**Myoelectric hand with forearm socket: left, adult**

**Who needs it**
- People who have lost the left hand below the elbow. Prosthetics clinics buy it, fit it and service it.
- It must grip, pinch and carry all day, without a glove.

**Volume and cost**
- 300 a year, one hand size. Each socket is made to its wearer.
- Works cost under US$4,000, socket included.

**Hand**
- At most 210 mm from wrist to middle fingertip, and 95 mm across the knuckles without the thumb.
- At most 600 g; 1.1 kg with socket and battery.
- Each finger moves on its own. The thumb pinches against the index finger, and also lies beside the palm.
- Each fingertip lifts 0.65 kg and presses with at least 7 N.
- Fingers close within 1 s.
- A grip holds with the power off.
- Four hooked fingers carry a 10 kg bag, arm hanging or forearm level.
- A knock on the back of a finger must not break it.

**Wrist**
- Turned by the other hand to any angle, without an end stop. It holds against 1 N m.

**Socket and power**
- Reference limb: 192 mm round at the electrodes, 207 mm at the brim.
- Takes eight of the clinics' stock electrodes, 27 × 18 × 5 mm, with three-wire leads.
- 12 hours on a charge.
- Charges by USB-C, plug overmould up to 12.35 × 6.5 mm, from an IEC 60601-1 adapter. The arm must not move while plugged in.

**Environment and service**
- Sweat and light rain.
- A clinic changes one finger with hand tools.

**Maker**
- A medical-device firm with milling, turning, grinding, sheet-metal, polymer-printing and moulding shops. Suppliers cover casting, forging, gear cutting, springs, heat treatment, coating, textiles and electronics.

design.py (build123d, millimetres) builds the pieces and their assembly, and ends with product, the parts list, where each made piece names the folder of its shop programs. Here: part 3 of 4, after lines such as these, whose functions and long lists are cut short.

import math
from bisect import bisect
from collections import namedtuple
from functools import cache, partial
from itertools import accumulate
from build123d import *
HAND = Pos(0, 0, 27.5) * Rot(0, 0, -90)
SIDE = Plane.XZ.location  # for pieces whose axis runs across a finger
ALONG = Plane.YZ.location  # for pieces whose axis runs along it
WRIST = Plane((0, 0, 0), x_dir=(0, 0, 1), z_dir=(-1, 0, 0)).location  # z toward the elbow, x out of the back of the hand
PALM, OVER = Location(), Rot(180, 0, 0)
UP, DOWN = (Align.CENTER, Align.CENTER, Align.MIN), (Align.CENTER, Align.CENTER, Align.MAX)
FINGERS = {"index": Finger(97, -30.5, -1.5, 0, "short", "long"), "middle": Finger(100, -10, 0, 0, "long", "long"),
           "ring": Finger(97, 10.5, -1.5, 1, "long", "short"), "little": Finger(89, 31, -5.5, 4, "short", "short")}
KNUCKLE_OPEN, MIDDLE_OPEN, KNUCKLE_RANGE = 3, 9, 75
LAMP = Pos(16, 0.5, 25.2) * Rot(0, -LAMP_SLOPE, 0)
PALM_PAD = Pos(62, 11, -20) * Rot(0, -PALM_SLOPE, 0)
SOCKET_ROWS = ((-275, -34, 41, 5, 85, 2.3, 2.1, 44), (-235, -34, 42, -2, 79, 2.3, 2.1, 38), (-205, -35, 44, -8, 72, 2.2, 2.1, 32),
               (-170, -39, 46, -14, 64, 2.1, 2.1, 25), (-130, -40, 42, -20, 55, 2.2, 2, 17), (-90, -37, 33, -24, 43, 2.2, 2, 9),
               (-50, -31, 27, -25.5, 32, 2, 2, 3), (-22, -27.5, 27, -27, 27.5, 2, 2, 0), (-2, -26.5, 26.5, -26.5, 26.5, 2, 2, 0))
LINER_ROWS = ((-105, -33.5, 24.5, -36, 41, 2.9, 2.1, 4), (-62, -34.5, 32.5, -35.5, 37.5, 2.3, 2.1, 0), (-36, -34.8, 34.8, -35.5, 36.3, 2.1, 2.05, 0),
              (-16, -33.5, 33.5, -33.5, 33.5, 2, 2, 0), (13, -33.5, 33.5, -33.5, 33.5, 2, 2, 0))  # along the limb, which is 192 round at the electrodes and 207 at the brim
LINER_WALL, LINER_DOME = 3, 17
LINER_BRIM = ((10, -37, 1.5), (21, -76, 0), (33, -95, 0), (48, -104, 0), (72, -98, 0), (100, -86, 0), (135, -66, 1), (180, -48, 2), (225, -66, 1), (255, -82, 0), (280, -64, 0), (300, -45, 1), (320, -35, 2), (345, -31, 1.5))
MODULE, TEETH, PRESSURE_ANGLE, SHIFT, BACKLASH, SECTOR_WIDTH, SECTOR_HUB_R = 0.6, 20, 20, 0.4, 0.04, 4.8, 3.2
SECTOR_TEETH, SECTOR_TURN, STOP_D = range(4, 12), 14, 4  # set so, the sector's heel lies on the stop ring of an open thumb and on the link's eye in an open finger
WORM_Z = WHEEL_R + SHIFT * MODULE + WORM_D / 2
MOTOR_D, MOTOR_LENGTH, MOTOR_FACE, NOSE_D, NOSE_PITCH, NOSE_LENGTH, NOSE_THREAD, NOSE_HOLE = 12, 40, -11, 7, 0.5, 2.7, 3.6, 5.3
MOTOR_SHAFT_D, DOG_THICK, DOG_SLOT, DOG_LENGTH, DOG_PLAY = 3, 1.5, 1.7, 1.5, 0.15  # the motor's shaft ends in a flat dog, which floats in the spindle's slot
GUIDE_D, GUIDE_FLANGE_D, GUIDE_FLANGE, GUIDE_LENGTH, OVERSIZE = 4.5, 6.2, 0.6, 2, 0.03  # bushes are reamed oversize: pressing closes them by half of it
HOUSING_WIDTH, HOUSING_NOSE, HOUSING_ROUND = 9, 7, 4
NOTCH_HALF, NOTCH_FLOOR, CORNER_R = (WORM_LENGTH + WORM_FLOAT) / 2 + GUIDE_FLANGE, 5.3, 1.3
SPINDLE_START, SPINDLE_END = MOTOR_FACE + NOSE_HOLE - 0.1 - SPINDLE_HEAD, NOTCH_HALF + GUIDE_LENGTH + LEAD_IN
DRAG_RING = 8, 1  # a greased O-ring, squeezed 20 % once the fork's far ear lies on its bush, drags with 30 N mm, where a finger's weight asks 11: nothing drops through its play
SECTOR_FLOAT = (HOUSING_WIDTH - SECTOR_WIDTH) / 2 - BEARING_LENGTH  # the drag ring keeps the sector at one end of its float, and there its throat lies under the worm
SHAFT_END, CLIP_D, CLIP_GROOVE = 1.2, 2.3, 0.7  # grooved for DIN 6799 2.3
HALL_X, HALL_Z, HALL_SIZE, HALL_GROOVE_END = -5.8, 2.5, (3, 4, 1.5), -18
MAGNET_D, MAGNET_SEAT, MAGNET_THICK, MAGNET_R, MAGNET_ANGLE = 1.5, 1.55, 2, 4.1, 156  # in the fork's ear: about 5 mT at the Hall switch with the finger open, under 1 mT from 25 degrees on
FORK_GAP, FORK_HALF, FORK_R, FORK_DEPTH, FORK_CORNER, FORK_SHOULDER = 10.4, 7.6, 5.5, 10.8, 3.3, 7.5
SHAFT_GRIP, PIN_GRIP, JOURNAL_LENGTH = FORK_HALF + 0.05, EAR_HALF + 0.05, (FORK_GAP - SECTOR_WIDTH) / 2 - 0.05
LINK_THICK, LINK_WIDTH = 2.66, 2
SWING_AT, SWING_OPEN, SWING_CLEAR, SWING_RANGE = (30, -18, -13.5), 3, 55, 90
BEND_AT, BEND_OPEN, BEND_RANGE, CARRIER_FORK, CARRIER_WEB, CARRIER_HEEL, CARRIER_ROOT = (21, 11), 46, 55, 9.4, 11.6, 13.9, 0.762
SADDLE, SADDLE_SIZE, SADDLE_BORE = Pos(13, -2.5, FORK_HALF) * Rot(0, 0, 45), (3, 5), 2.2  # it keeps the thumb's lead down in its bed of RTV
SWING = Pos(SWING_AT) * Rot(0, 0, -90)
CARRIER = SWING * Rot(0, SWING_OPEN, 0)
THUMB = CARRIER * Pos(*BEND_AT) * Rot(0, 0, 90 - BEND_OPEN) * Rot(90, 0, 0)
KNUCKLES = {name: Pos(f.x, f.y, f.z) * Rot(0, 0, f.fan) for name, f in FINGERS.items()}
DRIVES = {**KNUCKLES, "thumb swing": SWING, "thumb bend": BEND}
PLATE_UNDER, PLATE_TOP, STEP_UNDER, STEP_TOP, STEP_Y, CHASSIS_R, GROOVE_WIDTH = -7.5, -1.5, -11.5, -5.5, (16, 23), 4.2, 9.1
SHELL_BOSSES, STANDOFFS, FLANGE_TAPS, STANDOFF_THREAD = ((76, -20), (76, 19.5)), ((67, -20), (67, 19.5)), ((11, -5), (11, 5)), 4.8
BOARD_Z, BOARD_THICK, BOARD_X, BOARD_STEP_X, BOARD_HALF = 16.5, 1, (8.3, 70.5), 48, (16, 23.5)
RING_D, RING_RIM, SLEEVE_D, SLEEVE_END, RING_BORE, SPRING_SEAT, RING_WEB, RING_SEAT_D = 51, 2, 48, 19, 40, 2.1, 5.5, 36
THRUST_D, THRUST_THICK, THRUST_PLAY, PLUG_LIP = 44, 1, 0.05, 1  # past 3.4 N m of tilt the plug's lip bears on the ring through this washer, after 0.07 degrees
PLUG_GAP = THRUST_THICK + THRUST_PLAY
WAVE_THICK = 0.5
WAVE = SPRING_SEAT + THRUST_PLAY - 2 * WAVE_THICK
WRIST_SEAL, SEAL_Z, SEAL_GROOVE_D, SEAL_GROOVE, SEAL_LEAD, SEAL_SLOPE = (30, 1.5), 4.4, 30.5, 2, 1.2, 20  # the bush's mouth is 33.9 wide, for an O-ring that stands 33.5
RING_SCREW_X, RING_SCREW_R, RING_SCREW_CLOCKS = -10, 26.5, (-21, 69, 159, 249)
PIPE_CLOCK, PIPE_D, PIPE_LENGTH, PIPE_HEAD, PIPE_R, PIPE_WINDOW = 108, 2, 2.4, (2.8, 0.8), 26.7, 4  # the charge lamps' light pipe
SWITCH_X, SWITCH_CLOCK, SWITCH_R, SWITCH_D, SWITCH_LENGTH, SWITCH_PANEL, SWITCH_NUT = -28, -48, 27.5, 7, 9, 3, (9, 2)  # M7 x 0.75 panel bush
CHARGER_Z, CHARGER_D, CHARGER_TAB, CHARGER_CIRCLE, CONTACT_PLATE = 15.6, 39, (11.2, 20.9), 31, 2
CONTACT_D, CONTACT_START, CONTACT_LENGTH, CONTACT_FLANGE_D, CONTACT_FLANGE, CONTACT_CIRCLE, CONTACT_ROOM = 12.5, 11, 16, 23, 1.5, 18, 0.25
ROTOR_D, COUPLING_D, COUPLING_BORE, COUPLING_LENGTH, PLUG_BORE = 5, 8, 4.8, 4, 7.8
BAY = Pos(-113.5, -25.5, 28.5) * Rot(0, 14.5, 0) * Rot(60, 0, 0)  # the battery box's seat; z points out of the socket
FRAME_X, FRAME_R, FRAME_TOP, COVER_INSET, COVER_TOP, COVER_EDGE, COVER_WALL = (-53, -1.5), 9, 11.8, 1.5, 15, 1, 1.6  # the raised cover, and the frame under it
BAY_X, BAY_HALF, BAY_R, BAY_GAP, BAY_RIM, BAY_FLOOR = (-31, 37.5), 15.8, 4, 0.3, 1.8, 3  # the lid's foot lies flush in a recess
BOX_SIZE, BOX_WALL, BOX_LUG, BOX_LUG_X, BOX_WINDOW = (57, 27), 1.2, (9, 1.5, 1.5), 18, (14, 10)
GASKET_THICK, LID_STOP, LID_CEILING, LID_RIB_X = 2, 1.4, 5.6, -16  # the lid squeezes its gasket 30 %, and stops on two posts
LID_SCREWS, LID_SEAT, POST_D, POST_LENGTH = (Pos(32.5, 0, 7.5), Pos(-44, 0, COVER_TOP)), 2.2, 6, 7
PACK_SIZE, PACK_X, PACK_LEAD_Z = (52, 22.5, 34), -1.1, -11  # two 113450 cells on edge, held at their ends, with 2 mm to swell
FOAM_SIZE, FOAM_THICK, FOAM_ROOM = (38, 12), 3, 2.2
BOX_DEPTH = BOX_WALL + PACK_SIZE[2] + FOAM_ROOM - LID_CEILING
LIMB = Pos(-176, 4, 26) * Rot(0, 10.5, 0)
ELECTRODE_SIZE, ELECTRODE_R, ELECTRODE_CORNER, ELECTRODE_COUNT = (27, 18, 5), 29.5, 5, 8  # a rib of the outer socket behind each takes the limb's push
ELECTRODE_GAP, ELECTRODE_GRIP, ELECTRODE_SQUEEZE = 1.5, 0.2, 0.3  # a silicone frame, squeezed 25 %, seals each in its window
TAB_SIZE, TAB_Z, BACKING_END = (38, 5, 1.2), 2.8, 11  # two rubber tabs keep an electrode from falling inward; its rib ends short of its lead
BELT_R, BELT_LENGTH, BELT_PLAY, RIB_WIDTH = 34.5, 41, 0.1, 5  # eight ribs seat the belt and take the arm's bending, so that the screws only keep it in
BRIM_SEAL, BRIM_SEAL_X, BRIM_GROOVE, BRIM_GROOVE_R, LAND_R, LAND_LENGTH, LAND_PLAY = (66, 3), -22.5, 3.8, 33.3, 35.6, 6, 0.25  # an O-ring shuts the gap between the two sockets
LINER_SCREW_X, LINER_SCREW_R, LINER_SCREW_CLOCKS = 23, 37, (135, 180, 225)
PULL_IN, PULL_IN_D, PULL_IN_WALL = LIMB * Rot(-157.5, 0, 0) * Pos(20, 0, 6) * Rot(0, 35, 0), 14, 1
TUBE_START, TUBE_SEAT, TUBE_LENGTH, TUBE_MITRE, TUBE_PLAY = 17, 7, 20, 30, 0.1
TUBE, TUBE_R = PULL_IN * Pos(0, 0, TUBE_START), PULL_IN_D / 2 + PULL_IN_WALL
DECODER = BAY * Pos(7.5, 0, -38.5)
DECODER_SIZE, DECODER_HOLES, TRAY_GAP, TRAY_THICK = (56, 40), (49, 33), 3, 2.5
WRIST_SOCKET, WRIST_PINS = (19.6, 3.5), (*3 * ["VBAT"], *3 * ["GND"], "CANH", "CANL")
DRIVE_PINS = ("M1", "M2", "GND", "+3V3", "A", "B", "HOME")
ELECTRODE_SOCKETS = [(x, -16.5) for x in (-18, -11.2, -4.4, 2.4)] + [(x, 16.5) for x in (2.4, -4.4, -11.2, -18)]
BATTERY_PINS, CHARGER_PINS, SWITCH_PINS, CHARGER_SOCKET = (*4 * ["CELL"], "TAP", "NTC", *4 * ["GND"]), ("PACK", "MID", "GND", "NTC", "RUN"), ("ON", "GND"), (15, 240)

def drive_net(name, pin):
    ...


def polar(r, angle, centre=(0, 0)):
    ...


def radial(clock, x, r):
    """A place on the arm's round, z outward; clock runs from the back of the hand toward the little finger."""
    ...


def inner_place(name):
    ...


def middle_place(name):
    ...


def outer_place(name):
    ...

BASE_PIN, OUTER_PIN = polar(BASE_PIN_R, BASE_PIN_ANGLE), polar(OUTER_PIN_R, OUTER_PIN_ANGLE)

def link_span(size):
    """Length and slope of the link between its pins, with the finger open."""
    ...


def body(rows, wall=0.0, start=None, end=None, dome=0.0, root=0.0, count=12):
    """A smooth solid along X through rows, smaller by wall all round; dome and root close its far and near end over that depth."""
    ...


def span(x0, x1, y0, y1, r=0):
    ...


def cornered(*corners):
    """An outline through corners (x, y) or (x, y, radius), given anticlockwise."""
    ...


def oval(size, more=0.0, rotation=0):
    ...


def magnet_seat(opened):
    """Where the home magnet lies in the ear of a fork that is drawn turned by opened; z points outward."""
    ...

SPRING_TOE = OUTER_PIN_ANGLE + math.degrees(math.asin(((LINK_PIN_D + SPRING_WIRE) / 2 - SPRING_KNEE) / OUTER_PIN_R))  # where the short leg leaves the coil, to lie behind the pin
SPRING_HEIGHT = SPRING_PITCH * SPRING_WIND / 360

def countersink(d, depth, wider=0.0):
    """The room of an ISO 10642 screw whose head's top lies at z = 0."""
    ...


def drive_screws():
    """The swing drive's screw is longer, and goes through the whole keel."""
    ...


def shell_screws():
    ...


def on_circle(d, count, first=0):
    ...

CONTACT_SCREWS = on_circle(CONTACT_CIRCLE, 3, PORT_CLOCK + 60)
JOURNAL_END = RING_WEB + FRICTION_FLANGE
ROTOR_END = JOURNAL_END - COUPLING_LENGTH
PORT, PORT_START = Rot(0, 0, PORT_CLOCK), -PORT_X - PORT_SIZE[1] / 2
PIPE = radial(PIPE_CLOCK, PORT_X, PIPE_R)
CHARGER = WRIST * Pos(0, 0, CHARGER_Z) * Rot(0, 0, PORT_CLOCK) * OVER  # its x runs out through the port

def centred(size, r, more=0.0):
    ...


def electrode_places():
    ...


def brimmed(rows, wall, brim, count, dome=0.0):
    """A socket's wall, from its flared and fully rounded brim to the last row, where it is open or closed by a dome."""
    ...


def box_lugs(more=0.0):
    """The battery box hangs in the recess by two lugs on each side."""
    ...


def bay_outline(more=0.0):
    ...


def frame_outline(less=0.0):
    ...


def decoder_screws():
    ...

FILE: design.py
def make_inner_socket():
    (length, width), (tab_length, tab_width, _) = DECODER_SIZE, TAB_SIZE
    dome_x, mid_r, collar = LINER_ROWS[-1][0], LINER_ROWS[-1][2] - LINER_WALL / 2, LIMB * Pos(BRIM_SEAL_X, 0, 0) * ALONG
    with BuildPart() as core:  # what is added stops amid the wall
        with BuildSketch():
            with Locations((dome_x, 0)):
                Ellipse(LINER_DOME - LINER_WALL / 2, mid_r)
            add(span(-BELT_LENGTH, dome_x, -mid_r, mid_r))
            split(bisect_by=Plane.XZ)
        revolve(axis=Axis.X)
    with BuildPart() as window:
        extrude(Plane.XY.offset(-2) * centred(ELECTRODE_SIZE, ELECTRODE_CORNER + ELECTRODE_GAP, ELECTRODE_GAP), 12)
        extrude(Plane.XY.offset(TAB_Z) * span(-tab_length / 2 - 0.2, BELT_LENGTH / 2 + 1, -tab_width / 2 - 0.2, tab_width / 2 + 0.2), 6)
    with BuildPart() as socket:
        with Locations(PULL_IN):
            Cylinder(TUBE_R + 1.6, TUBE_START + TUBE_SEAT, align=UP)
        with Locations(LIMB * ALONG):
            Cylinder(BELT_R, BELT_LENGTH)  # belt that frames the electrodes
        add(collar * make_round(2 * (LAND_R - LAND_PLAY), LAND_LENGTH, BRIM_SEAL[0], Align.CENTER))
        extrude(DECODER * Pos(0, 0, -TRAY_GAP) * span(-length / 2 - 24, length / 2, -width / 2, width / 2, 3), -TRAY_THICK)
        extrude(DECODER * Pos(0, 0, -TRAY_GAP - 1) * SIDE * cornered((-length / 2 - 24, 0), (-length / 2 - 24, -12), (length / 2 - 4, -1), (length / 2 - 4, 0)), 1, both=True)
        with Locations(*[DECODER * Pos(x, y) for x, y in decoder_screws()]):
            Cylinder(3, TRAY_GAP + 1, align=DOWN)
            Cylinder(3 / 2, TRAY_GAP + TRAY_THICK, align=DOWN, mode=Mode.SUBTRACT)  # for M2 inserts
        with Locations(*[LIMB * radial(clock, LINER_SCREW_X, BELT_R) for clock in LINER_SCREW_CLOCKS]):
            Cylinder(3.8, 16, align=DOWN)
            Cylinder(3.5 / 2, 5.5, align=DOWN, mode=Mode.SUBTRACT)  # for M2.5 inserts
        add(LIMB * core.part, mode=Mode.SUBTRACT)
        add(LIMB * brimmed(LINER_ROWS, LINER_WALL, LINER_BRIM, 14, LINER_DOME))
        with Locations(*electrode_places()):
            add(window.part, mode=Mode.SUBTRACT)
        add(collar * make_round(2 * LAND_R, BRIM_GROOVE, 2 * BRIM_GROOVE_R, Align.CENTER), mode=Mode.SUBTRACT)
        with Locations(PULL_IN):
            Cylinder(PULL_IN_D / 2, TUBE_START, align=UP, mode=Mode.SUBTRACT)
        with Locations(TUBE):
            Cylinder(TUBE_R + TUBE_PLAY, 2 * TUBE_LENGTH, align=UP, mode=Mode.SUBTRACT)
    return socket.part


def make_electrode_seal():
    more = ELECTRODE_GAP + ELECTRODE_SQUEEZE
    with BuildPart() as seal:
        extrude(centred(ELECTRODE_SIZE, ELECTRODE_CORNER + more, more), TAB_Z)
        chamfer(seal.edges().group_by(Axis.Z)[0], 2 * ELECTRODE_SQUEEZE)
        extrude(centred(ELECTRODE_SIZE, ELECTRODE_CORNER - ELECTRODE_GRIP, -ELECTRODE_GRIP), TAB_Z, mode=Mode.SUBTRACT)
    return seal.part


def make_drain_tube():
    with BuildPart() as tube:
        Cylinder(TUBE_R, 2 * TUBE_LENGTH, align=UP)
        Hole(PULL_IN_D / 2)
        split(bisect_by=Plane(Pos(0, 0, TUBE_LENGTH) * Rot(0, -TUBE_MITRE, 0)), keep=Keep.BOTTOM)
    return tube.part


def make_battery_box():
    length, width, _ = PACK_SIZE
    with BuildPart() as box:
        extrude(centred(BOX_SIZE, 2), -BOX_DEPTH)
        for lug in box_lugs():
            extrude(lug, -BOX_LUG[2])
        extrude(Plane.XY.offset(BOX_WALL - BOX_DEPTH) * centred(BOX_SIZE, 0.8, -BOX_WALL), 2 * BOX_DEPTH, mode=Mode.SUBTRACT)
        with Locations((PACK_X, 0, -BOX_DEPTH)):
            with GridLocations(length - 6, width + 2, 2, 2):  # ribs hold the cells where they don't swell
                Box(BOX_WALL, 1.8, BOX_DEPTH, align=UP)
            with Locations(*[(length / 2 + 1.5, side * (BOX_WINDOW[0] / 2 + 1)) for side in (1, -1)]):  # and keep them off their leads
                Box(2.6, BOX_WALL, BOX_DEPTH, align=UP)
        with Locations((BOX_SIZE[0] / 2, 0, PACK_LEAD_Z)):
            Box(3 * BOX_WALL, *BOX_WINDOW, mode=Mode.SUBTRACT)
    return box.part


def make_battery_lid():
    """A raised cover on a foot that follows the socket's skin."""
    inside, (end, half), roof = BAY.inverse(), (size / 2 - BOX_WALL for size in BOX_SIZE), FOAM_SIZE[1] / 2 + 1
    with BuildPart() as wall:  # behind the recess the cover lies over the socket
        add(inside * body(SOCKET_ROWS, -BAY_GAP, count=18))
        extrude(bay_outline(), COVER_TOP, mode=Mode.SUBTRACT)
    with BuildPart() as cover:
        for inset, top in ((0, FRAME_TOP), (COVER_INSET, COVER_TOP)):
            extrude(Plane.XY.offset(LID_STOP) * frame_outline(inset), top - LID_STOP)
            fillet(cover.edges().group_by(Axis.Z)[-1], COVER_EDGE)
        add(wall.part, mode=Mode.SUBTRACT)
    with BuildPart() as lid:
        extrude(Plane.XY.offset(LID_STOP) * bay_outline(), COVER_TOP)
        add(inside * body(SOCKET_ROWS, count=18), mode=Mode.INTERSECT)
        add(cover.part)
        with BuildSketch():
            add(frame_outline(COVER_INSET + COVER_WALL))
            add(span(BAY_X[0], -end, -BAY_HALF, BAY_HALF), mode=Mode.SUBTRACT)
            with Locations((LID_RIB_X, 0)):
                Rectangle(COVER_WALL, 2 * BAY_HALF, mode=Mode.SUBTRACT)
        extrude(amount=COVER_TOP - LID_SEAT, mode=Mode.SUBTRACT)
        extrude(Plane.YZ * cornered((-half, 0), (half, 0), (half, LID_CEILING - 2.6), (roof, LID_CEILING), (-roof, LID_CEILING), (-half, LID_CEILING - 2.6)), end, both=True, mode=Mode.SUBTRACT)
        with Locations(*LID_SCREWS):
            add(countersink(2.5, 2 * LID_SEAT), mode=Mode.SUBTRACT)
            with Locations((0, 0, -LID_SEAT)):
                Cylinder(POST_D / 2 + BAY_GAP, POST_LENGTH, align=DOWN, mode=Mode.SUBTRACT)
    return lid.part


def make_lid_gasket():
    """It covers the recess's floor, the box's rim and the gap between them."""
    with BuildPart() as gasket:
        with BuildSketch():
            add(bay_outline())
            add(centred(BOX_SIZE, 0.8, -BOX_WALL), mode=Mode.SUBTRACT)
            with Locations((LID_SCREWS[0].position.X, 0)):
                Circle(POST_D / 2, mode=Mode.SUBTRACT)
        extrude(amount=GASKET_THICK)
    return gasket.part


def make_battery_pad():
    with BuildPart() as pad:
        extrude(centred(FOAM_SIZE, 3), FOAM_THICK)
    return pad.part


def make_decoder_board():
    with BuildPart() as board:
        with BuildSketch():
            RectangleRounded(*DECODER_SIZE, 3)
            with Locations(*decoder_screws()):
                Circle(2.2 / 2, mode=Mode.SUBTRACT)
        extrude(amount=BOARD_THICK)
    return board.part


# ---------------------------------------------------------------- bought parts
def make_screw(standard, d, length):
    with BuildPart() as screw:
        Cylinder(d / 2, length, align=DOWN)
        chamfer(screw.edges().group_by(Axis.Z)[0], 0.1 * d)
        top = {"ISO10642": 0, "ISO4762": d, "ISO7045": 0.8 * d}[standard]
        if standard == "ISO10642":
            Cone(d / 2, 1.12 * d, 0.62 * d, align=DOWN)
        else:
            Cylinder(d if standard == "ISO7045" else {2: 1.9, 3: 2.75}[d], top, align=UP)
            fillet(screw.edges().group_by(Axis.Z)[-1], (0.4 if standard == "ISO7045" else 0.1) * d)
        with BuildSketch(Plane.XY.offset(top)):
            if standard == "ISO7045":
                Rectangle(d, d / 4)
                Rectangle(d / 4, d)
            else:
                RegularPolygon({2: 1.5, 2.5: 1.5, 3: 2.5 if top else 2}[d] / 2, 6, major_radius=False)
        extrude(amount=-0.45 * d, mode=Mode.SUBTRACT)
    return screw.part


def make_round(d, length, bore=0.0, align=UP, edge=0.0):
    with BuildPart() as part:
        Cylinder(d / 2, length, align=align)
        if edge:
            chamfer(part.edges().filter_by(GeomType.CIRCLE), edge)
        if bore:
            Hole(bore / 2)
    return part.part


def make_clip():
    with BuildPart() as clip:
        with BuildSketch():
            Circle(6 / 2)
            Circle(CLIP_D / 2, mode=Mode.SUBTRACT)
            add(span(0, 6, -0.97, 0.97), mode=Mode.SUBTRACT)
        extrude(amount=0.6)
    return clip.part


def make_gearmotor():
    with BuildPart() as motor:
        Cylinder(MOTOR_D / 2, MOTOR_LENGTH, align=DOWN)
        Cylinder(NOSE_D / 2, NOSE_LENGTH, align=UP)
        for seam in (-14, -36):  # gearhead, motor, encoder
            revolve(Plane.XZ * span(MOTOR_D / 2 - 0.2, MOTOR_D, seam - 0.15, seam + 0.15), Axis.Z, mode=Mode.SUBTRACT)
        with Locations((0, 0, -4)):
            Cylinder(MOTOR_SHAFT_D / 2 + 0.01, 10, align=UP, mode=Mode.SUBTRACT)
    return motor.part


def make_gearmotor_shaft():
    shoulder = SPINDLE_START - DOG_PLAY - MOTOR_FACE
    with BuildPart() as shaft:
        with Locations((0, 0, shoulder + DOG_LENGTH)):
            Cylinder(MOTOR_SHAFT_D / 2 - 0.01, shoulder + DOG_LENGTH + 3.95, align=DOWN)
        with BuildSketch(Plane.XY.offset(shoulder)):
            add(span(DOG_THICK / 2, MOTOR_SHAFT_D, -MOTOR_SHAFT_D, MOTOR_SHAFT_D))
            mirror(about=Plane.YZ)
        extrude(amount=DOG_LENGTH, mode=Mode.SUBTRACT)
    return shaft.part


def make_hall_switch():
    with BuildPart() as switch:
        extrude(centred(HALL_SIZE, 0.8), HALL_SIZE[2])
    return switch.part


def make_standoff():
    with BuildPart() as standoff:
        with BuildSketch():
            RegularPolygon(2, 6, major_radius=False)
        extrude(amount=BOARD_Z - PLATE_TOP)
        Cylinder(1, 3, align=DOWN)
        with Locations((0, 0, BOARD_Z - PLATE_TOP)):
            Cylinder(1, 5, align=DOWN, mode=Mode.SUBTRACT)
    return standoff.part


def make_wave_washer():
    rims = [Edge.make_spline([(*polar(r, a), WAVE / 2 * (1 + math.cos(math.radians(3 * a)))) for a in range(0, 360, 10)], periodic=True) for r in (33.2 / 2, 39.6 / 2)]
    with BuildPart() as washer:
        extrude(Face.make_surface_from_curves(*rims), amount=WAVE_THICK, dir=(0, 0, 1))
    return washer.part


def make_o_ring(bore, cord):
    with BuildPart() as ring:
        Torus((bore + cord) / 2, cord / 2)
    return ring.part


def make_light_pipe():
    with BuildPart() as pipe:
        Cylinder(PIPE_HEAD[0] / 2, PIPE_HEAD[1], align=UP)
        fillet(pipe.edges().group_by(Axis.Z)[-1], 0.6)
        Cylinder(PIPE_D / 2, PIPE_LENGTH, align=DOWN)
    return pipe.part


def make_contact_stator():
    with BuildPart() as stator:
        Cylinder(CONTACT_D / 2, CONTACT_LENGTH, align=UP)
        with Locations((0, 0, SLEEVE_END + CONTACT_PLATE - CONTACT_START)):
            Cylinder(CONTACT_FLANGE_D / 2, CONTACT_FLANGE, align=UP)
        with Locations(*CONTACT_SCREWS):
            Hole(2.2 / 2)
        Cylinder(ROTOR_D / 2 + 0.05, 12.05, align=UP, mode=Mode.SUBTRACT)
    return stator.part


def make_contact_rotor():
    with BuildPart() as rotor:
        Cylinder(ROTOR_D / 2, 12, align=UP)
        Cylinder(ROTOR_D / 2, CONTACT_START - ROTOR_END, align=DOWN)
    return rotor.part


def make_power_switch():
    with BuildPart() as switch:
        Cylinder(SWITCH_D / 2, SWITCH_LENGTH, align=DOWN)
        Cylinder(SWITCH_D / 2 + 0.7, 1, align=UP)
        Cylinder(3, 5.5, align=UP)
        fillet(switch.edges().group_by(Axis.Z)[-1], 0.6)
    return switch.part


def make_switch_nut():
    with BuildPart() as nut:
        with BuildSketch():
            RegularPolygon(SWITCH_NUT[0] / 2, 6, major_radius=False, rotation=30)
            Circle(SWITCH_D / 2, mode=Mode.SUBTRACT)
        extrude(amount=-SWITCH_NUT[1])
    return nut.part


def make_electrode():
    with BuildPart() as electrode:
        extrude(centred(ELECTRODE_SIZE, ELECTRODE_CORNER), ELECTRODE_SIZE[2])
        fillet(electrode.edges().group_by(Axis.Z)[-1], 1.5)
        for x, length in ((-9, 8), (0, 14), (9, 8)):  # skin contacts
            extrude(Pos(x, 0) * oval((length, 4), rotation=90), -0.8)
        extrude(Plane.XY.offset(TAB_Z) * centred(TAB_SIZE, 0), TAB_SIZE[2])
    return electrode.part


def make_battery():
    with BuildPart() as pack:
        Box(*PACK_SIZE, align=UP)
        fillet(pack.edges().filter_by(Axis.X), 3)
    return pack.part


# ---------------------------------------------------------------- places
def at(place, x=0, y=0, z=0):
    return [round(v, 3) for v in (HAND * place * Pos(x, y, z)).position]


def way(place, x=0, y=0, z=0):
    return [round(v, 5) for v in (HAND * place * Pos(x, y, z)).position - (HAND * place).position]


def worm_place(place):
    return place * Pos(0, 0, WORM_Z) * ALONG * Rot(0, 0, 270 + TEETH * SECTOR_TURN)


def shaft_place(name):
    return DRIVES[name] * SIDE * (OVER if name in ("index", "thumb bend") else PALM)


def link_place(name):
    return KNUCKLES[name] * SIDE * Pos(*BASE_PIN, -LINK_THICK / 2) * Rot(0, 0, link_span(FINGERS[name].inner)[1])


def spring_place(name):
    return outer_place(name) * SIDE * OVER * Rot(0, 0, -SPRING_TOE) * Pos(0, 0, -SPRING_HEIGHT / 2)


def copies(piece, *numbers):
    return [f"{piece}-{n}" for n in numbers]


def sized(piece, name, field):
    """A finger's copy of a piece that is made in two lengths."""
    size = getattr(FINGERS[name], field)
    return f"{size.capitalize()} {piece}-{having(field, size).index(name) + 1}"


def having(field, size):
    return [name for name, f in FINGERS.items() if getattr(f, field) == size]


# ---------------------------------------------------------------- wiring
# Rails: USB-C, 5 V 1.1 A from an IEC 60601-1 adapter, fused at 2 A -> charging board -> PACK, 8.4 V 0.5 A, fused at 1 A -> decoder board.
#        While a charger is plugged in it holds RUN low, which turns the MOSFET off: the arm is dead, and is taken off to be charged.
#        Battery, 7.4 V, fused at 6.3 A -> MOSFET, which the power switch turns on and off -> VBAT -> wrist plug pair -> slip ring -> motor board.
#        Six motors take 4.5 A at rated torque and 6 A at their limits; supply and return each have three wires, three 3 A contacts and three 2 A rings.
#        3.3 V, 0.1 A, from a regulator on the decoder board (electrodes, radio) and one on the motor board (encoders, Hall switches, light ring).
# Motors: index and middle on U4 (J2, J3), ring and little on U6 (J4, J5), thumb swing and bend on U5 (J6, J7), each limited to 1 A; the worms are the brakes.
# U2 reads each motor's current, and ends a grip when the fingers together press with 50 N.
# Each drive's lead also brings its encoder and Hall switch to U2. Electrodes 1 to 8 reach the decoder's U2 by its J1 to J8; CAN joins the two boards.
DRIVE_COLOURS = "red", "black", "brown", "orange", "yellow", "green", "blue"
WRIST_WIRES = *3 * [("AWG26 PTFE red", 1.5)], *3 * [("AWG26 PTFE black", 1.5)], ("AWG28 PTFE yellow", 0.05), ("AWG28 PTFE green", 0.05)
BATTERY_WIRES = *4 * [("AWG26 PTFE red", 1.2)], ("AWG28 PTFE yellow", 0.02), ("AWG28 PTFE white", 0.01), *4 * [("AWG26 PTFE black", 1.2)]
WRIST_PAIR = Pos(-52, 11, 8) * Rot(0, -60, 0)  # the plug pair that parts hand and socket; its leads reach out of the socket's mouth
# For each drive in the palm: where motor and Hall leads meet and their way there, the points on to the plug, and the three free lengths
DRIVE_LEADS = {"index": ((39, -30.5, 8), (-1, 0, 0), [(32.5, -27.5, 11.5)], (30, 7.2, 24)),
               "middle": ((42, -11, 9.5), (-1, -0.6, 0.1), [(38.5, -16, 10.5), (37.5, -22.5, 11.5), (40, -24.5, 14)], (29, 7.5, 26)),
               "ring": ((39, 9.5, 8), (-1, 0.2, 0), [(32.5, 14, 7), (30.4, 21.5, 7.5), (30.4, 24.5, 12)], (30, 7.2, 34)),
               "little": ((33.3, 28.5, 9), (0, 0.2, 1), [(35.5, 28.5, 13), (40.5, 25, 14.5)], (33, 8, 19)),
               "thumb swing": ((21, 33, 2), (-0.2, -0.4, 1), [(19.4, 27, 12)], (32, 14, 23))}
ELECTRODE_LEADS = (([(-37, -23, -15), (-33, -25, -5), (-29, -25, 9)], 75), ([(-34, -27, 10)], 60), ([(-39, -25, 20), (-28, -20, 17)], 65), ([(-43, -10, 33), (-39, -17, 27), (-30, -18, 22)], 80),
                   ([(-39, 20, 25), (-28, 19, 20)], 75), ([(-35, 27, 14)], 70), ([(-35, 26, -8), (-29, 24, 10)], 75), ([(-36, 10, -23), (-31, 22, -10), (-27, 24, 8)], 85))


def lead(copy, place, spot, out, row, by="lead", pitch=0.9):
    return {"on": copy, "by": by, "at": at(place, *spot), "out": way(place, *out), "row": way(place, *row), "pitch": pitch}


def ring_lead(copy, z, out):
    """The slip ring's wires leave it in a circle."""
    return {**lead(copy, WRIST, (0, 0, z), (0, 0, out), (1, 0, 0)), "pins": {str(k): at(WRIST, x, y, z) for k, (x, y) in enumerate(on_circle(ROTOR_D / 2, len(WRIST_PINS)), 1)}}


def wrist_pair(side, mate):
    return {"by": "Micro-Fit 2x4", "at": at(WRIST_PAIR), "out": way(WRIST_PAIR, z=side), "row": way(WRIST_PAIR, x=1), "mates": mate, "after": "@hand"}


def glued(copy, place, spot, along=(1, 0, 0)):
    """A dab of silicone RTV, which peels for service, holds the lead."""
    return {"by": "glue", "on": copy, "at": at(place, *spot), "along": way(place, *along)}


def points(place, spots):
    return [at(place, *spot) for spot in spots]


def straight(name, after, first, second, run, nets, wires, **more):
    """A harness whose wires go pin to pin."""
    return {"name": name, "after": after, "ends": {"a": first, "b": second}, "runs": [{"via": ["a", *run, "b"], "cover": "twisted"}],
            "wires": [[net, f"a.{k}", f"b.{k}", *wire] for k, (net, wire) in enumerate(zip(nets, wires), 1)], **more}


def drive_harness(n, name):
    place, motor, rear = DRIVES[name], f"Gearmotor-{n}", MOTOR_FACE - MOTOR_LENGTH
    ends = {"plug": {"board": "Motor board-1", "ref": f"J{n + 1}", "after": "Cap screw-5", "keyed": f"a marker sleeve J{n + 1} on the lead, as in the board's legend"}, "motor": lead(motor, place, (rear, 0, WORM_Z), (-1, 0, 0), (0, 1, 0), pitch=0.7),
            "hall": lead(f"Hall switch-{n}", place, (HALL_X - HALL_SIZE[0] / 2, (HALL_SIZE[2] - HOUSING_WIDTH) / 2, HALL_Z), (-1, 0, 0), (0, 0, 1))}
    holds = {"side": glued(motor, place, (-32, -3.6, 4))}
    runs = [["hall", 25, at(place, -19, -5.5, 3), "side"]]
    if name in DRIVE_LEADS:
        fork, along, onward, (from_hall, from_motor, to_plug) = DRIVE_LEADS[name]
        holds["fork"] = {"at": at(PALM, *fork), "along": way(PALM, *along)}
        runs += [["side", from_hall, at(place, rear + 2, -4.5, 4.6), "fork"], ["motor", from_motor, "fork"], ["fork", to_plug, *points(PALM, onward), "plug"]]
    else:  # it turns in the thumb's tip, crosses the bending axis, and loops round the swing axis
        holds.update(mouth=glued(f"Drive housing-{n}", THUMB, (21, 5.9, 1.8)),
                     carrier={**glued("Thumb carrier-1", CARRIER * SADDLE, (0, 0, SADDLE_BORE / 2)), "after": f"Shaft clip-{n}"})
        runs += [["side", 32, *points(THUMB, [(50, 3, 3.4), (55, 2, 6)]), "motor"], ["motor", 48, *points(THUMB, [(56.5, 0, 6), (51, 0, 1.8), (34, 1, 1.6), (26, 5.5, 1.8)]), "mouth"],
                 ["mouth", 39, *points(THUMB, [(8, 8, 2), (0, 9.2, 1), (-7, 9, 3)]), "carrier"],
                 ["carrier", 50, *points(PALM, [(22.5, -25, -6), (18, -19, -6), (16.5, -19, 1), (18.5, -24.5, 7), (19.4, -25, 12)]), "plug"]]
    wires = [[drive_net(name, pin), f"plug.{k}", "hall.3" if pin == "HOME" and name in DRIVE_LEADS else f"motor.{k}", f"AWG{30 if k < 3 else 32} flex {colour}", 0.88 if k < 3 else 0.01]
             for k, (pin, colour) in enumerate(zip(DRIVE_PINS, DRIVE_COLOURS), 1)]
    wires += [[wires[k - 1][0], f"motor.{k}", f"hall.{pin}", *wires[k - 1][3:]] for pin, k in enumerate((4, 3) if name in DRIVE_LEADS else (4, 3, 7), 1)]
    return {"name": f"{name.capitalize()} drive", "after": motor, "ends": ends, "holds": holds, "runs": runs, "wires": wires}


def harnesses():
    decoder = lambda n, **more: {"board": "Decoder board-1", "ref": f"J{n}", **more}
    signal = lambda size, *colours: [(f"{size} PTFE {colour}", 0.01) for colour in colours]
    return [*[drive_harness(n, name) for n, name in enumerate(DRIVES, 1)],
            *[straight(f"Electrode {n}", "Decoder board-1", lead(f"Electrode-{n}", place, (13.1, 0, 4.5), (1, 0, 0), (0, 1, 0)), decoder(n, keyed="any order: the decoder is trained on it"),
                       [length, at(place, 21, 0, 4.5), *points(DECODER, [*spots, (x - 4, y, 15)])], ("+3V3", f"EMG{n}", "GND"), signal("AWG32", "red", "white", "black"))
              for n, (place, (x, y), (spots, length)) in enumerate(zip(electrode_places(), ELECTRODE_SOCKETS, ELECTRODE_LEADS), 1)],
            straight("Wrist, hand side", "Standoff-1", ring_lead("Wrist contact rotor-1", ROTOR_END, -1), {"board": "Motor board-1", "ref": "J1", "fitted_in_place": True},
                     [81, *points(PALM, [(8, 0, 0), (16, 1, -1), (19, 8, -9), (19, 19, -8), (19, 19, 1), (20, 7, 1)])], WRIST_PINS, WRIST_WIRES),
            straight("Wrist, pigtail", "Cap screw-21", ring_lead("Wrist contact-1", CONTACT_START + CONTACT_LENGTH, 1), wrist_pair(-1, "Wrist, socket side.a"), [26], WRIST_PINS, WRIST_WIRES),
            straight("Wrist, socket side", "@liner", wrist_pair(1, "Wrist, pigtail.b"), decoder(10),
                     [95, *points(PALM, [(-76, 14, 22), (-72, 4, 28), (-56, -8, 21), (-62, -18, 14), (-80, -11, 16)])], WRIST_PINS, WRIST_WIRES),
            straight("Charger", "Decoder board-1", {"board": "Charging board-1", "ref": "J2"}, decoder(11),
                     [140, *points(PALM, [(-38, 10, -14), (-52, 16, -11), (-60, 4, -17), (-52, -10, -16), (-72, -18, -10), (-96, -15, -4)])], CHARGER_PINS,
                     [("AWG26 PTFE red", 0.5), *signal("AWG28", "yellow"), ("AWG26 PTFE black", 0.5), *signal("AWG28", "white", "blue")]),
            straight("Power switch", "@liner", lead("Power switch-1", SWITCH, (0, 0, -SWITCH_LENGTH), (0, 0, -1), (0, 1, 0), pitch=2.5), decoder(12),
                     [85, *points(PALM, [(-33, -9, 8), (-60, -12, 0), (-85, -13, 2)])], SWITCH_PINS, signal("AWG28", "grey", "black")),
            straight("Battery", "@liner", lead("Battery-1", BAY, (PACK_X + PACK_SIZE[0] / 2, 0, PACK_LEAD_Z), (1, 0, 0), (0, 1, 0), pitch=1.1), decoder(9),
                     [80, *points(DECODER, [(32, 0, 28), (40, 9, 27), (33, 18, 24), (20, 18, 21), (11, 17.5, 15)])], BATTERY_PINS, BATTERY_WIRES)]


# ---------------------------------------------------------------- mechanism and order of assembly
def put(names, place=None, direction=None, travel=15):
    step = {"put": [names] if isinstance(names, str) else names}
    return step if place is None else {**step, "from": way(place, *direction), "travel": travel}


def drive_steps(n, name):
    place = DRIVES[name]
    return [put(f"Drive housing-{n}"),
            *[{"put": [f"{guide}-{n}"], "path": [way(place, side * (GUIDE_LENGTH + 0.5)), way(place, z=12)]} for guide, side in (("Front guide", -1), ("Thrust guide", 1))],
            *[put(f"Knuckle bush-{2 * n - k}", place, (0, side, 0)) for k, side in ((1, 1), (0, -1))],
            put(f"Hall switch-{n}", place, (0, -1, 0)), put(f"Worm-{n}", place, (0, 0, 1)), put(f"Worm spindle-{n}", place, (-1, 0, 0), 20),
            put([f"Gearmotor-{n}", f"Gearmotor shaft-{n}"], place, (-1, 0, 0), 35), put(f"Worm sector-{n}", place, (0, 0, -1)),
            *[put(f"Journal sleeve-{2 * n - k}", place, (0, side, 0)) for k, side in ((1, 1), (0, -1))], put(f"Drag ring-{n}", place, (0, 1, 0))]


def shaft_steps(n, name):
    return [put(f"Home magnet-{n}", DRIVES[name], (0, -1, 0)), put(f"Joint shaft-{n}", shaft_place(name), (0, 0, -1), 20), put(f"Shaft clip-{n}", shaft_place(name), (-1, 0, 0), 6)]


def finger_steps(n, name):
    base, inner, outer = KNUCKLES[name], inner_place(name), outer_place(name)
    return [*drive_steps(n, name),
            {"group": f"{name} tip", "steps": [put(sized("outer segment", name, "outer")), put(f"Middle bush-{2 * n - 1}", outer, (0, 1, 0)), put(f"Middle bush-{2 * n}", outer, (0, -1, 0)),
                                               put(sized("link", name, "inner"), outer, (-1, 0, 0)), put(f"Link pin-{n + 6}", outer, (0, 1, 0)), put(f"Fingertip-{n}", outer, (1, 0, 0), 20)]},
            put(f"@{name} tip", base, (0, 0, -1)), put(f"Link pin-{n}", base, (0, 1, 0)), put(f"Return spring-{n}", outer, (0, 0, -1)),
            put(sized("inner segment", name, "inner"), inner, (0, 0, 1), 25), *shaft_steps(n, name), put(f"Middle pin-{n}", inner, (0, 1, 0), 20), put(f"End screw-{n}", inner, (0, -1, 0)),
            put(sized("finger pad", name, "inner"), inner, (0, 0, -1)), put(f"Knuckle lid-{n}", base, (0, 0, 1))]

def assembly_order():
    thumb = [put("Thumb carrier-1"),
             *[step for n, name in ((5, "thumb swing"), (6, "thumb bend")) for step in (
                 {"group": f"{name} drive", "steps": [*drive_steps(n, name), put(f"Stop ring-{n - 4}", DRIVES[name], (0, 0, -1)), put(f"Link pin-{n}", DRIVES[name], (0, 1, 0)),
                                                      put(f"Knuckle lid-{n}", DRIVES[name], (0, 0, 1))]}, put(f"@{name} drive", DRIVES[name], (-1, 0, 0), 25), *shaft_steps(n, name))],
             put("Thumb body-1", THUMB, (1, 0, 0), 50), put("Drive screw-5", THUMB, (0, 0, -1), 10), put("Thumb cover-1", THUMB, (1, 0, 0), 75), put("Thumb knuckle-1", THUMB, (0, 0, 1)),
             put("Lower thenar shell-1", CARRIER, (0, 0, -1)), put(copies("End screw", 6, 7), CARRIER, (0, 0, -1)), put("Upper thenar shell-1", CARRIER, (0, 0, 1), 25), put("End screw-5", CARRIER, (0, 0, 1))]
    wrist = [put("Wrist ring-1"), put("Friction bush-1", WRIST, (0, 0, 1), 20),
             {"group": "plug", "steps": [put("Wrist plug-1"), *[put(copy, WRIST, (0, 0, 1)) for copy in ("Thrust washer-1", *copies("Wave washer", 2, 1), "Wrist seal-1", "Rotor sleeve-1")]]}, put("@plug", WRIST, (0, 0, -1)),
             put("Wrist retainer-1", WRIST, (0, 0, 1), 20), put(copies("Countersunk screw", 1, 2, 3), WRIST, (0, 0, 1), 20),
             {"group": "charger", "steps": [put("Contact carrier-1"), put(copies("Small insert", 3, 4, 5), WRIST, (0, 0, -1)), put(copies("Small insert", 10, 11, 12), WRIST, (0, 0, 1)),
                                            put("Charging board-1", WRIST, (0, 0, -1)), put(copies("Cap screw", 9, 10, 11), WRIST, (0, 0, -1))]},
             put("@charger", WRIST, (0, 0, 1)), put(copies("Cap screw", 12, 13, 14), WRIST, (0, 0, 1)), put(["Wrist contact-1", "Wrist contact rotor-1"], WRIST, (0, 0, 1), 35),
             put(copies("Cap screw", 19, 20, 21), WRIST, (0, 0, 1)), put("Port gasket-1", WRIST * PORT, (1, 0, 0))]
    hand = [put("Chassis-1"), {"group": "wrist", "steps": wrist}, put("@wrist", PALM, (-1, 0, 0)), put(copies("Wrist screw", 1, 2, 3, 4), PALM, (1, 0, 0), 11),
            {"group": "thumb", "steps": thumb}, put("@thumb", SWING, (1, 0, 0), 55), put("Keel screw-1", PALM, (0, 0, -1)),
            *[step for n, name in enumerate(FINGERS, 1) for step in (
                {"group": f"{name} finger", "steps": finger_steps(n, name)}, put(f"@{name} finger", KNUCKLES[name], (1, 0, 0), 60), put(f"Drive screw-{n}", PALM, (0, 0, -1)))],
            put(copies("Standoff", 1, 2), PALM, (0, 0, 1), 25), put("Motor board-1", PALM, (0, 0, 1)), put(copies("Cap screw", 5, 6, 7, 8), PALM, (0, 0, 1)),
            {"group": "palm", "steps": [put("Palm shell-1"), put("Palm pad-1", PALM_PAD, (0, 0, -1))]}, put("@palm", PALM, (0, 0, -1), 35),
            {"group": "back", "steps": [put("Back shell-1"), put(copies("Small insert", 1, 2), PALM, (0, 0, -1)), put("Light ring-1", LAMP, (0, 0, -1), 35), put("Button-1", LAMP, (0, 0, -1), 35)]},
            put("@back", PALM, (0, 0, 1), 35), put(copies("Palm screw", 1, 2), PALM, (0, 0, -1), 22),
            *[put(f"Cap screw-{n}", place, (0, 0, 1)) for n, place in enumerate(shell_screws(), 1)]]
    liner = [put("Inner socket-1"), put("Brim seal-1", LIMB, (1, 0, 0), 125), put(copies("Small insert", 6, 7, 8, 9), DECODER, (0, 0, 1)), *[put(f"Large insert-{n}", place, (0, 0, 1)) for n, place in enumerate(LINER_SCREWS, 3)],
             *[step for n, place in enumerate(electrode_places(), 1) for step in (
                 {"group": f"electrode {n}", "steps": [put(f"Electrode-{n}"), put(f"Electrode seal-{n}", place, (0, 0, -1))]}, put(f"@electrode {n}", place, (0, 0, 1)))],
             put("Decoder board-1", DECODER, (0, 0, 1)), put(copies("Cap screw", 15, 16, 17, 18), DECODER, (0, 0, 1))]
    return [put("Outer socket-1"), put(copies("Large insert", 1, 2), BAY, (0, 0, 1)), put("Power switch-1", SWITCH, (0, 0, 1)), put("Switch nut-1", SWITCH, (0, 0, -1), 10), put("Light pipe-1", PIPE, (0, 0, 1)),
            {"group": "liner", "steps": liner}, put("@liner", LIMB, (-1, 0, 0), 175), *[put(f"Countersunk screw-{n}", place, (0, 0, 1)) for n, place in enumerate(LINER_SCREWS, 8)], put("Drain tube-1", TUBE, (0, 0, 1), 35),
            put("Battery box-1", BAY, (0, 0, 1), 40), put("Battery-1", BAY, (0, 0, 1), 40),
            {"group": "hand", "steps": hand}, put("@hand", PALM, (1, 0, 0), 30), *[put(f"Countersunk screw-{n}", place, (0, 0, 1)) for n, place in enumerate(RING_SCREWS, 4)],
            {"group": "lid", "steps": [put("Battery lid-1"), put(["Battery pad-1", "Lid gasket-1"], BAY, (0, 0, -1))]}, put("@lid", BAY, (0, 0, 1)), put(copies("Lid screw", 1, 2), BAY, (0, 0, 1))]


def mechanism():
    """Bodies, joints, joins and drives of the wrist, the six worm drives and the four finger linkages."""
    bodies = {"socket": ["Outer socket-1"],
              "hand": ["Chassis-1", "Back shell-1", "Palm shell-1", "Palm pad-1", "Light ring-1", "Button-1", "Motor board-1", "Wrist plug-1", "Wrist retainer-1",
                       "Thrust washer-1", "Wrist seal-1", "Wrist contact rotor-1", "Rotor sleeve-1", *copies("Standoff", 1, 2), *copies("Palm screw", 1, 2), *copies("Small insert", 1, 2), *copies("Wrist screw", 1, 2, 3, 4),
                       *copies("Countersunk screw", 1, 2, 3), *copies("Cap screw", *range(1, 9))],
              "thumb carrier": ["Thumb carrier-1", "Upper thenar shell-1", "Lower thenar shell-1", *copies("End screw", 5, 6, 7)], "thumb": ["Thumb body-1", "Thumb cover-1", "Thumb knuckle-1"]}
    hinge = lambda name, on, moves, place, axis, **more: {"name": name, "type": "hinge", "on": on, "moves": moves, "at": at(place), "axis": way(place, *axis), **more}
    joints = [hinge("wrist", "socket", "hand", WRIST * Pos(0, 0, SEAL_Z), (0, 0, -1), holds_by=["Friction bush-1", "Wrist retainer-1"])]
    joins = [["Palm pad-1", "Palm shell-1", "glue"], ["Light ring-1", "Back shell-1", "glue"], ["Button-1", "Light ring-1", "glue"],
             ["Thumb knuckle-1", "Thumb body-1", "glue"], ["Thumb knuckle-1", "Knuckle lid-6", "glue"],
             ["Thumb cover-1", "Thumb body-1", "press"], ["Friction bush-1", "Wrist ring-1", "press"], ["Battery pad-1", "Battery lid-1", "glue"], ["Lid gasket-1", "Battery lid-1", "glue"],
             ["Rotor sleeve-1", "Wrist plug-1", "press"], ["Wrist contact rotor-1", "Rotor sleeve-1", "press"],
             ["Drain tube-1", "Inner socket-1", "glue"], ["Drain tube-1", "Outer socket-1", "glue"], ["Light pipe-1", "Outer socket-1", "glue"],
             *[[f"Electrode seal-{n}", other, "press"] for n in range(1, ELECTRODE_COUNT + 1) for other in (f"Electrode-{n}", "Inner socket-1")],
             *[[f"Small insert-{n}", host, "press"] for n, host in enumerate(2 * ["Back shell-1"] + 3 * ["Contact carrier-1"] + 4 * ["Inner socket-1"] + 3 * ["Contact carrier-1"], 1)],
             *[[f"Large insert-{n}", host, "press"] for n, host in enumerate(2 * ["Outer socket-1"] + 3 * ["Inner socket-1"], 1)]]
    loops, couples, stops, drives = [], [], [], []
    for n, (name, place) in enumerate(DRIVES.items(), 1):
        case, fork, screw = {"thumb swing": ("hand", "thumb carrier", "Keel screw-1"), "thumb bend": ("thumb", "thumb carrier", "Drive screw-5")}.get(name, ("hand", f"{name} inner", f"Drive screw-{n}"))
        housing, pair, bend = f"Drive housing-{n}", (2 * n - 1, 2 * n), name == "thumb bend"
        ear = sized("inner segment", name, "inner") if name in FINGERS else "Thumb carrier-1"
        pressed = [f"Thrust guide-{n}", f"Front guide-{n}", f"Link pin-{n}", *copies("Knuckle bush", *pair)]
        bodies[case] += [housing, f"Knuckle lid-{n}", f"Gearmotor-{n}", f"Hall switch-{n}", f"Drag ring-{n}", screw, *pressed]
        bodies[fork] = [*bodies.get(fork, []), f"Worm sector-{n}", f"Home magnet-{n}", f"Joint shaft-{n}", f"Shaft clip-{n}", *copies("Journal sleeve", *pair)]
        bodies[f"{name} worm"] = [f"Worm-{n}", f"Worm spindle-{n}", f"Gearmotor shaft-{n}"]
        joins += [[f"Knuckle lid-{n}", housing, "snap"], [f"Hall switch-{n}", housing, "glue"], [f"Home magnet-{n}", ear, "glue"], *[[copy, housing, "press"] for copy in pressed],
                  *[[f"Joint shaft-{n}", copy, "press"] for copy in (ear, f"Worm sector-{n}", *copies("Journal sleeve", *pair))]]
        # Beside the palm the thumb's bend ends at about 30 degrees, on the side of the hand; it has its whole range once it has swung in.
        joints += [hinge(name, fork, case, place, (0, -1, 0), range=[0, BEND_RANGE], after={"thumb swing": SWING_CLEAR}) if bend else
                   hinge(name, case, fork, place, (0, 1, 0), range=[0, KNUCKLE_RANGE if name in FINGERS else SWING_RANGE]),
                   hinge(f"{name} worm", case, f"{name} worm", worm_place(place), (0, 0, 1))]
        couples.append({"follows": f"{name} worm", "drive": name, "ratio": -TEETH, "between": [f"Worm-{n}", f"Worm sector-{n}"]})
        drives.append({"joint": name, "by": [f"Gearmotor-{n}", f"Gearmotor shaft-{n}"], "rated": 0.9, "peak": 1.19, "speed": 90})  # 2.8 and 3.7 mN m, 1,280:1 at 25 %; it closes in 0.8 s
        if name in FINGERS:
            outer, pad = sized("outer segment", name, "outer"), sized("finger pad", name, "inner")
            bodies[fork] += [ear, pad, f"Middle pin-{n}", f"End screw-{n}"]
            bodies[f"{name} outer"] = [outer, f"Fingertip-{n}", f"Link pin-{n + 6}", f"Return spring-{n}", *copies("Middle bush", *pair)]  # spring and grip keep the pin at its slot's end
            bodies[f"{name} link"] = [sized("link", name, "inner")]
            joins += [[pad, ear, "glue"], [f"Fingertip-{n}", outer, "glue"], *[[f"Middle bush-{k}", outer, "press"] for k in pair]]
            joints += [hinge(f"{name} curl", fork, f"{name} outer", middle_place(name), (0, 1, 0)),
                       hinge(f"{name} link", f"{name} outer", f"{name} link", outer_place(name) * SIDE * Pos(*OUTER_PIN), (0, 0, -1))]
            loops.append({"between": [f"{name} link", "hand"], "at": at(place * SIDE, *BASE_PIN), "axis": way(place, y=1)})
        else:
            bodies[case].append(f"Stop ring-{n - 4}")
        stops.append({"joint": name, "at": 0, "between": [f"Worm sector-{n}", sized("link", name, "inner") if name in FINGERS else f"Stop ring-{n - 4}"]})
    return {"bodies": bodies, "joints": joints, "joins": joins, "loops": loops, "couples": couples, "stops": stops, "drives": drives}


RING_SCREWS = [radial(clock, RING_SCREW_X, RING_SCREW_R) for clock in RING_SCREW_CLOCKS]
LINER_SCREWS = [LIMB * radial(clock, LINER_SCREW_X, LINER_SCREW_R) for clock in LINER_SCREW_CLOCKS]
SWITCH = radial(SWITCH_CLOCK, SWITCH_X, SWITCH_R)
GREY, SATIN = "#5d6266", "#a3a5b0 anodised aluminium"
MADE = {"Outer socket": ("PA12", "#262c33 gloss paint"), "Inner socket": ("PA12", "#e3ebe8 paint"), "Battery box": ("PA12", "#262c33 plastic"), "Battery lid": ("PA12", "#262c33 gloss paint"),
        "Decoder board": ("FR4", "green plastic"), "Charging board": ("FR4", "green plastic"), "Motor board": ("FR4", "green plastic"),
        "Wrist ring": ("aluminium 6061-T6", "bright aluminium"), "Wrist plug": ("aluminium 7075-T6", "aluminium"), "Wrist retainer": ("stainless steel 304", "stainless steel"),
        "Friction bush": ("acetal (POM)", "white plastic"), "Contact carrier": ("PA12", "black plastic"), "Chassis": ("aluminium 7075-T6", "#33363a anodised aluminium"),
        "Back shell": ("PC-ABS", f"{GREY} paint"), "Palm shell": ("PC-ABS", f"{GREY} paint"), "Palm pad": ("rubber NBR", "#4a4e52 rubber"),
        "Light ring": ("resin", "#6fae78 plastic"), "Button": ("rubber NBR", f"{GREY} rubber"),
        "Drive housing": ("aluminium 7075-T6", "#33363a anodised aluminium"), "Knuckle lid": ("PA6", "#4c4c50 plastic"),
        **dict.fromkeys(("Worm", "Worm spindle", "Joint shaft", "Journal sleeve", "Stop ring"), ("stainless steel 420", "stainless steel")),
        **dict.fromkeys(("Worm sector", "Thrust guide", "Front guide", "Knuckle bush"), ("phosphor bronze", "bronze")),
        **{f"{size} {piece}": made for size in ("Long", "Short") for piece, made in (
            ("inner segment", ("aluminium 7075-T6", SATIN)), ("outer segment", ("aluminium 7075-T6", SATIN)), ("link", ("stainless spring steel 301", "stainless steel")), ("finger pad", ("rubber NBR", f"{GREY} rubber")))},
        "Fingertip": ("silicone", "#97949c rubber"), "Middle pin": ("stainless steel 420", "stainless steel"), "Middle bush": ("phosphor bronze", "bronze"),
        "Return spring": ("stainless spring steel 301", "stainless steel"), "Thumb carrier": ("aluminium 7075-T6", "aluminium"), "Thumb body": ("aluminium 6061-T6", "aluminium"),
        "Link pin": ("stainless steel 420", "stainless steel"), "Thumb cover": ("silicone", f"{GREY} rubber"), "Thumb knuckle": ("PA12", f"{GREY} paint"),
        "Battery pad": ("foam", "black rubber"), "Lid gasket": ("foam", "black rubber"), "Thrust washer": ("acetal (POM)", "black plastic"),
        "Electrode seal": ("silicone", "#e3ebe8 rubber"), "Port gasket": ("silicone", "black rubber"), "Drain tube": ("PVC", "#262c33 plastic"),
        "Upper thenar shell": ("PA12", f"{GREY} paint"), "Lower thenar shell": ("PA12", f"{GREY} paint")}
GEARMOTOR = "coreless planetary gear motor 12 mm, 7.4 V, 5 W, 64:1, 300 rpm, 0.14 N m at 0.75 A (short duty), 0.19 N m at 1 A, with magnetic encoder"
CONTACT = "capsule slip ring 12.5 mm with flange, 8 ways, 2 A each, with leads"
O_RINGS = {"Wrist seal": WRIST_SEAL, "Brim seal": BRIM_SEAL, "Drag ring": DRAG_RING}
BOUGHT = {"Gearmotor": {"bought": GEARMOTOR, "material": "steel", "finish": "bright steel", "grams": 21,
                        "threads": [{"male": True, "d": NOSE_D, "pitch": NOSE_PITCH, "from": [0, 0, 0], "to": [0, 0, NOSE_LENGTH]}]},
          "Gearmotor shaft": {"bought": GEARMOTOR, "material": "steel", "finish": "bright steel", "grams": 0.4},
          "Hall switch": {"bought": "unipolar Hall switch 3.3 V, on at 3 mT, off at 1.5 mT, flat 4 x 3 x 1.5, with leads", "finish": "black plastic", "grams": 0.1},
          "Home magnet": {"bought": "MAGNET 1.5x2"}, "Shaft clip": {"bought": "DIN6799 2.3"},
          "Drive screw": {"bought": "ISO10642 M3x8"}, "Keel screw": {"bought": "ISO10642 M3x12"}, "Lid screw": {"bought": "ISO10642 M2.5x6", "finish": "blackened steel"},
          "Countersunk screw": {"bought": "ISO10642 M2.5x6", "finish": "stainless steel"}, "Wrist screw": {"bought": "ISO4762 M3x10"},
          "Cap screw": {"bought": "ISO4762 M2x5", "finish": "blackened steel"}, "Palm screw": {"bought": "ISO4762 M2x16", "finish": "blackened steel"},
          "End screw": {"bought": "ISO7045 M2x4", "finish": "stainless steel"}, "Small insert": {"bought": "INSERT M2x4"}, "Large insert": {"bought": "INSERT M2.5x4"},
          "Standoff": {"bought": "male-female hexagon standoff M2 x 18 + 3, 4 across flats, brass", "material": "brass", "finish": "brass", "grams": 2,
                       "threads": [{"male": True, "d": 2, "pitch": 0.4, "from": [0, 0, 0], "to": [0, 0, -3]},
                                   {"male": False, "d": 2, "pitch": 0.4, "from": [0, 0, BOARD_Z - PLATE_TOP], "to": [0, 0, BOARD_Z - PLATE_TOP - 5]}]},
          "Wave washer": {"bought": "wave spring washer for bearing 6203, 39.6 x 33.2 x 0.5, 3 high, 70 N at 1.9", "material": "spring steel", "finish": "bright steel", "grams": 1.4, "flexible": True},
          **{name: {"bought": "ORING {}x{}".format(*size)} for name, size in O_RINGS.items()},
          "Light pipe": {"bought": "panel light pipe 2 mm, domed head, clear", "material": "PC", "finish": "clear", "grams": 0.02},
          "Rotor sleeve": {"bought": "silicone sleeve 4.8 x 8 x 4", "material": "silicone", "finish": "white rubber", "grams": 0.15},
          "Wrist contact": {"bought": CONTACT, "finish": "black plastic", "grams": 5}, "Wrist contact rotor": {"bought": CONTACT, "finish": "black plastic", "grams": 3},
          "Power switch": {"bought": "latching push button switch 7 mm, 30 V 0.1 A, blue cap, with leads", "finish": "#2c3a66 plastic", "grams": 1.5,
                           "threads": [{"male": True, "d": SWITCH_D, "pitch": 0.75, "from": [0, 0, 0], "to": [0, 0, -6]}]},
          "Switch nut": {"bought": "panel nut M7 x 0.75, 9 across flats, 2 thick", "material": "brass", "finish": "brass", "grams": 0.6,
                         "threads": [{"male": False, "d": SWITCH_D, "pitch": 0.75, "from": [0, 0, 0], "to": [0, 0, -SWITCH_NUT[1]]}]},
          "Electrode": {"bought": "flat EMG electrode with amplifier 27 x 18 x 5, 3.3 V, three contacts, sealed, with rubber tabs and lead", "finish": "#c9ccce plastic", "grams": 4.5},
          "Battery": {"bought": "lithium polymer battery pack 2 x 113450, 7.4 V, 2.2 Ah, 5 C, with protection, middle tap and thermistor", "finish": "#2f5fa8 plastic", "grams": 90}}

if __name__ == "__main__":
    part = {name: globals()["make_" + name.lower().replace(" ", "_")]() for name in MADE}
    part.update({"Gearmotor": make_gearmotor(), "Gearmotor shaft": make_gearmotor_shaft(), **{name: make_o_ring(*size) for name, size in O_RINGS.items()},
                 "Hall switch": make_hall_switch(), "Home magnet": make_round(MAGNET_D, MAGNET_THICK), "Shaft clip": make_clip(),
                 "Drive screw": make_screw("ISO10642", 3, 8), **dict.fromkeys(("Countersunk screw", "Lid screw"), make_screw("ISO10642", 2.5, 6)), "Wrist screw": make_screw("ISO4762", 3, 10),
                 "Cap screw": make_screw("ISO4762", 2, 5), "Palm screw": make_screw("ISO4762", 2, 16), "End screw": make_screw("ISO7045", 2, 4),
                 "Small insert": make_round(3, 4, 2, DOWN), "Large insert": make_round(3.5, 4, 2.5, DOWN), "Standoff": make_standoff(), "Electrode": make_electrode(), "Wave washer": make_wave_washer()})
    drives, both = [HAND * place for place in DRIVES.values()], (PALM, OVER)
    assembly = Compound(children=[
        HAND * part["Outer socket"],  # Outer socket-1
        HAND * part["Inner socket"],  # Inner socket-1
        HAND * BAY * part["Battery box"],  # Battery box-1
        HAND * BAY * part["Battery lid"],  # Battery lid-1
        HAND * BAY * Pos(0, 0, LID_STOP - GASKET_THICK) * part["Lid gasket"],  # Lid gasket-1
        HAND * BAY * Pos(PACK_X, 0, LID_CEILING - FOAM_THICK) * part["Battery pad"],  # Battery pad-1
        HAND * BAY * Pos(PACK_X, 0, BOX_WALL - BOX_DEPTH) * make_battery(),  # Battery-1
        HAND * DECODER * part["Decoder board"],  # Decoder board-1
        *[HAND * place * part["Electrode"] for place in electrode_places()],  # Electrode
        *[HAND * place * part["Electrode seal"] for place in electrode_places()],  # Electrode seal
        HAND * LIMB * Pos(BRIM_SEAL_X, 0, 0) * ALONG * part["Brim seal"],  # Brim seal-1
        HAND * TUBE * part["Drain tube"],  # Drain tube-1
        HAND * SWITCH * make_power_switch(),  # Power switch-1
        HAND * SWITCH * Pos(0, 0, -SWITCH_PANEL) * make_switch_nut(),  # Switch nut-1
        HAND * WRIST * part["Wrist ring"],  # Wrist ring-1
        HAND * WRIST * part["Wrist plug"],  # Wrist plug-1
        HAND * WRIST * Pos(0, 0, RING_WEB) * OVER * part["Friction bush"],  # Friction bush-1
        HAND * WRIST * Pos(0, 0, JOURNAL_END) * part["Wrist retainer"],  # Wrist retainer-1
        *[HAND * WRIST * Pos(0, 0, k * WAVE_THICK - THRUST_PLAY) * part["Wave washer"] for k in (1, 0)],  # Wave washer
        HAND * WRIST * Pos(0, 0, -PLUG_GAP) * part["Thrust washer"],  # Thrust washer-1
        HAND * WRIST * Pos(0, 0, SEAL_Z) * part["Wrist seal"],  # Wrist seal-1
        HAND * WRIST * Pos(0, 0, SLEEVE_END) * part["Contact carrier"],  # Contact carrier-1
        HAND * WRIST * Pos(0, 0, CONTACT_START) * make_contact_stator(),  # Wrist contact-1
        HAND * WRIST * Pos(0, 0, CONTACT_START) * make_contact_rotor(),  # Wrist contact rotor-1
        HAND * WRIST * Pos(0, 0, ROTOR_END) * make_round(COUPLING_D, COUPLING_LENGTH, COUPLING_BORE),  # Rotor sleeve-1
        HAND * CHARGER * part["Charging board"],  # Charging board-1
        HAND * WRIST * PORT * part["Port gasket"],  # Port gasket-1
        HAND * PIPE * make_light_pipe(),  # Light pipe-1
        HAND * part["Chassis"],  # Chassis-1
        HAND * part["Back shell"],  # Back shell-1
        HAND * part["Palm shell"],  # Palm shell-1
        HAND * PALM_PAD * OVER * part["Palm pad"],  # Palm pad-1
        HAND * LAMP * part["Light ring"],  # Light ring-1
        HAND * LAMP * part["Button"],  # Button-1
        HAND * Pos(0, 0, BOARD_Z) * part["Motor board"],  # Motor board-1
        *[HAND * Pos(x, y, PLATE_TOP) * part["Standoff"] for x, y in STANDOFFS],  # Standoff
        *[place * part["Drive housing"] for place in drives],  # Drive housing
        *[place * Pos(0, 0, WORM_Z) * part["Knuckle lid"] for place in drives],  # Knuckle lid
        *[worm_place(place) * Pos(0, 0, MOTOR_FACE) * part["Gearmotor"] for place in drives],  # Gearmotor
        *[worm_place(place) * Pos(0, 0, MOTOR_FACE) * part["Gearmotor shaft"] for place in drives],  # Gearmotor shaft
        *[worm_place(place) * part["Worm"] for place in drives],  # Worm
        *[worm_place(place) * part["Worm spindle"] for place in drives],  # Worm spindle
        *[worm_place(place) * OVER * Pos(0, 0, NOTCH_HALF) * part["Thrust guide"] for place in drives],  # Thrust guide
        *[worm_place(place) * Pos(0, 0, NOTCH_HALF) * part["Front guide"] for place in drives],  # Front guide
        *[place * SIDE * Pos(0, 0, -SECTOR_FLOAT) * Rot(0, 0, SECTOR_TURN) * part["Worm sector"] for place in drives],  # Worm sector
        *[place * magnet_seat(0) * part["Home magnet"] for place in drives],  # Home magnet
        *[place * SIDE * Pos(HALL_X, HALL_Z, HOUSING_WIDTH / 2 - HALL_SIZE[2]) * part["Hall switch"] for place in drives],  # Hall switch
        *[place * SIDE * end * Pos(0, 0, -HOUSING_WIDTH / 2) * part["Knuckle bush"] for place in drives for end in both],  # Knuckle bush
        *[place * SIDE * Pos(0, 0, -SECTOR_FLOAT) * end * Pos(0, 0, -SECTOR_WIDTH / 2 - JOURNAL_LENGTH) * part["Journal sleeve"] for place in drives for end in both],  # Journal sleeve
        *[place * SIDE * Pos(0, 0, -(HOUSING_WIDTH + FORK_GAP) / 4) * part["Drag ring"] for place in drives],  # Drag ring
        *[place * SIDE * Pos(*BASE_PIN, -SECTOR_WIDTH / 2) * part["Stop ring"] for place in drives[len(FINGERS):]],  # Stop ring
        *[HAND * shaft_place(name) * part["Joint shaft"] for name in DRIVES],  # Joint shaft
        *[HAND * shaft_place(name) * Pos(0, 0, SHAFT_GRIP + 0.05) * part["Shaft clip"] for name in DRIVES],  # Shaft clip
        *[HAND * place * part["Drive screw"] for name, place in drive_screws().items() if name != "thumb swing"],  # Drive screw
        HAND * drive_screws()["thumb swing"] * make_screw("ISO10642", 3, 12),  # Keel screw-1
        *[HAND * inner_place(name) * part["Long inner segment"] for name in having("inner", "long")],  # Long inner segment
        *[HAND * inner_place(name) * part["Short inner segment"] for name in having("inner", "short")],  # Short inner segment
        *[HAND * outer_place(name) * part["Long outer segment"] for name in having("outer", "long")],  # Long outer segment
        *[HAND * outer_place(name) * part["Short outer segment"] for name in having("outer", "short")],  # Short outer segment
        *[HAND * link_place(name) * part["Long link"] for name in having("inner", "long")],  # Long link
        *[HAND * link_place(name) * part["Short link"] for name in having("inner", "short")],  # Short link
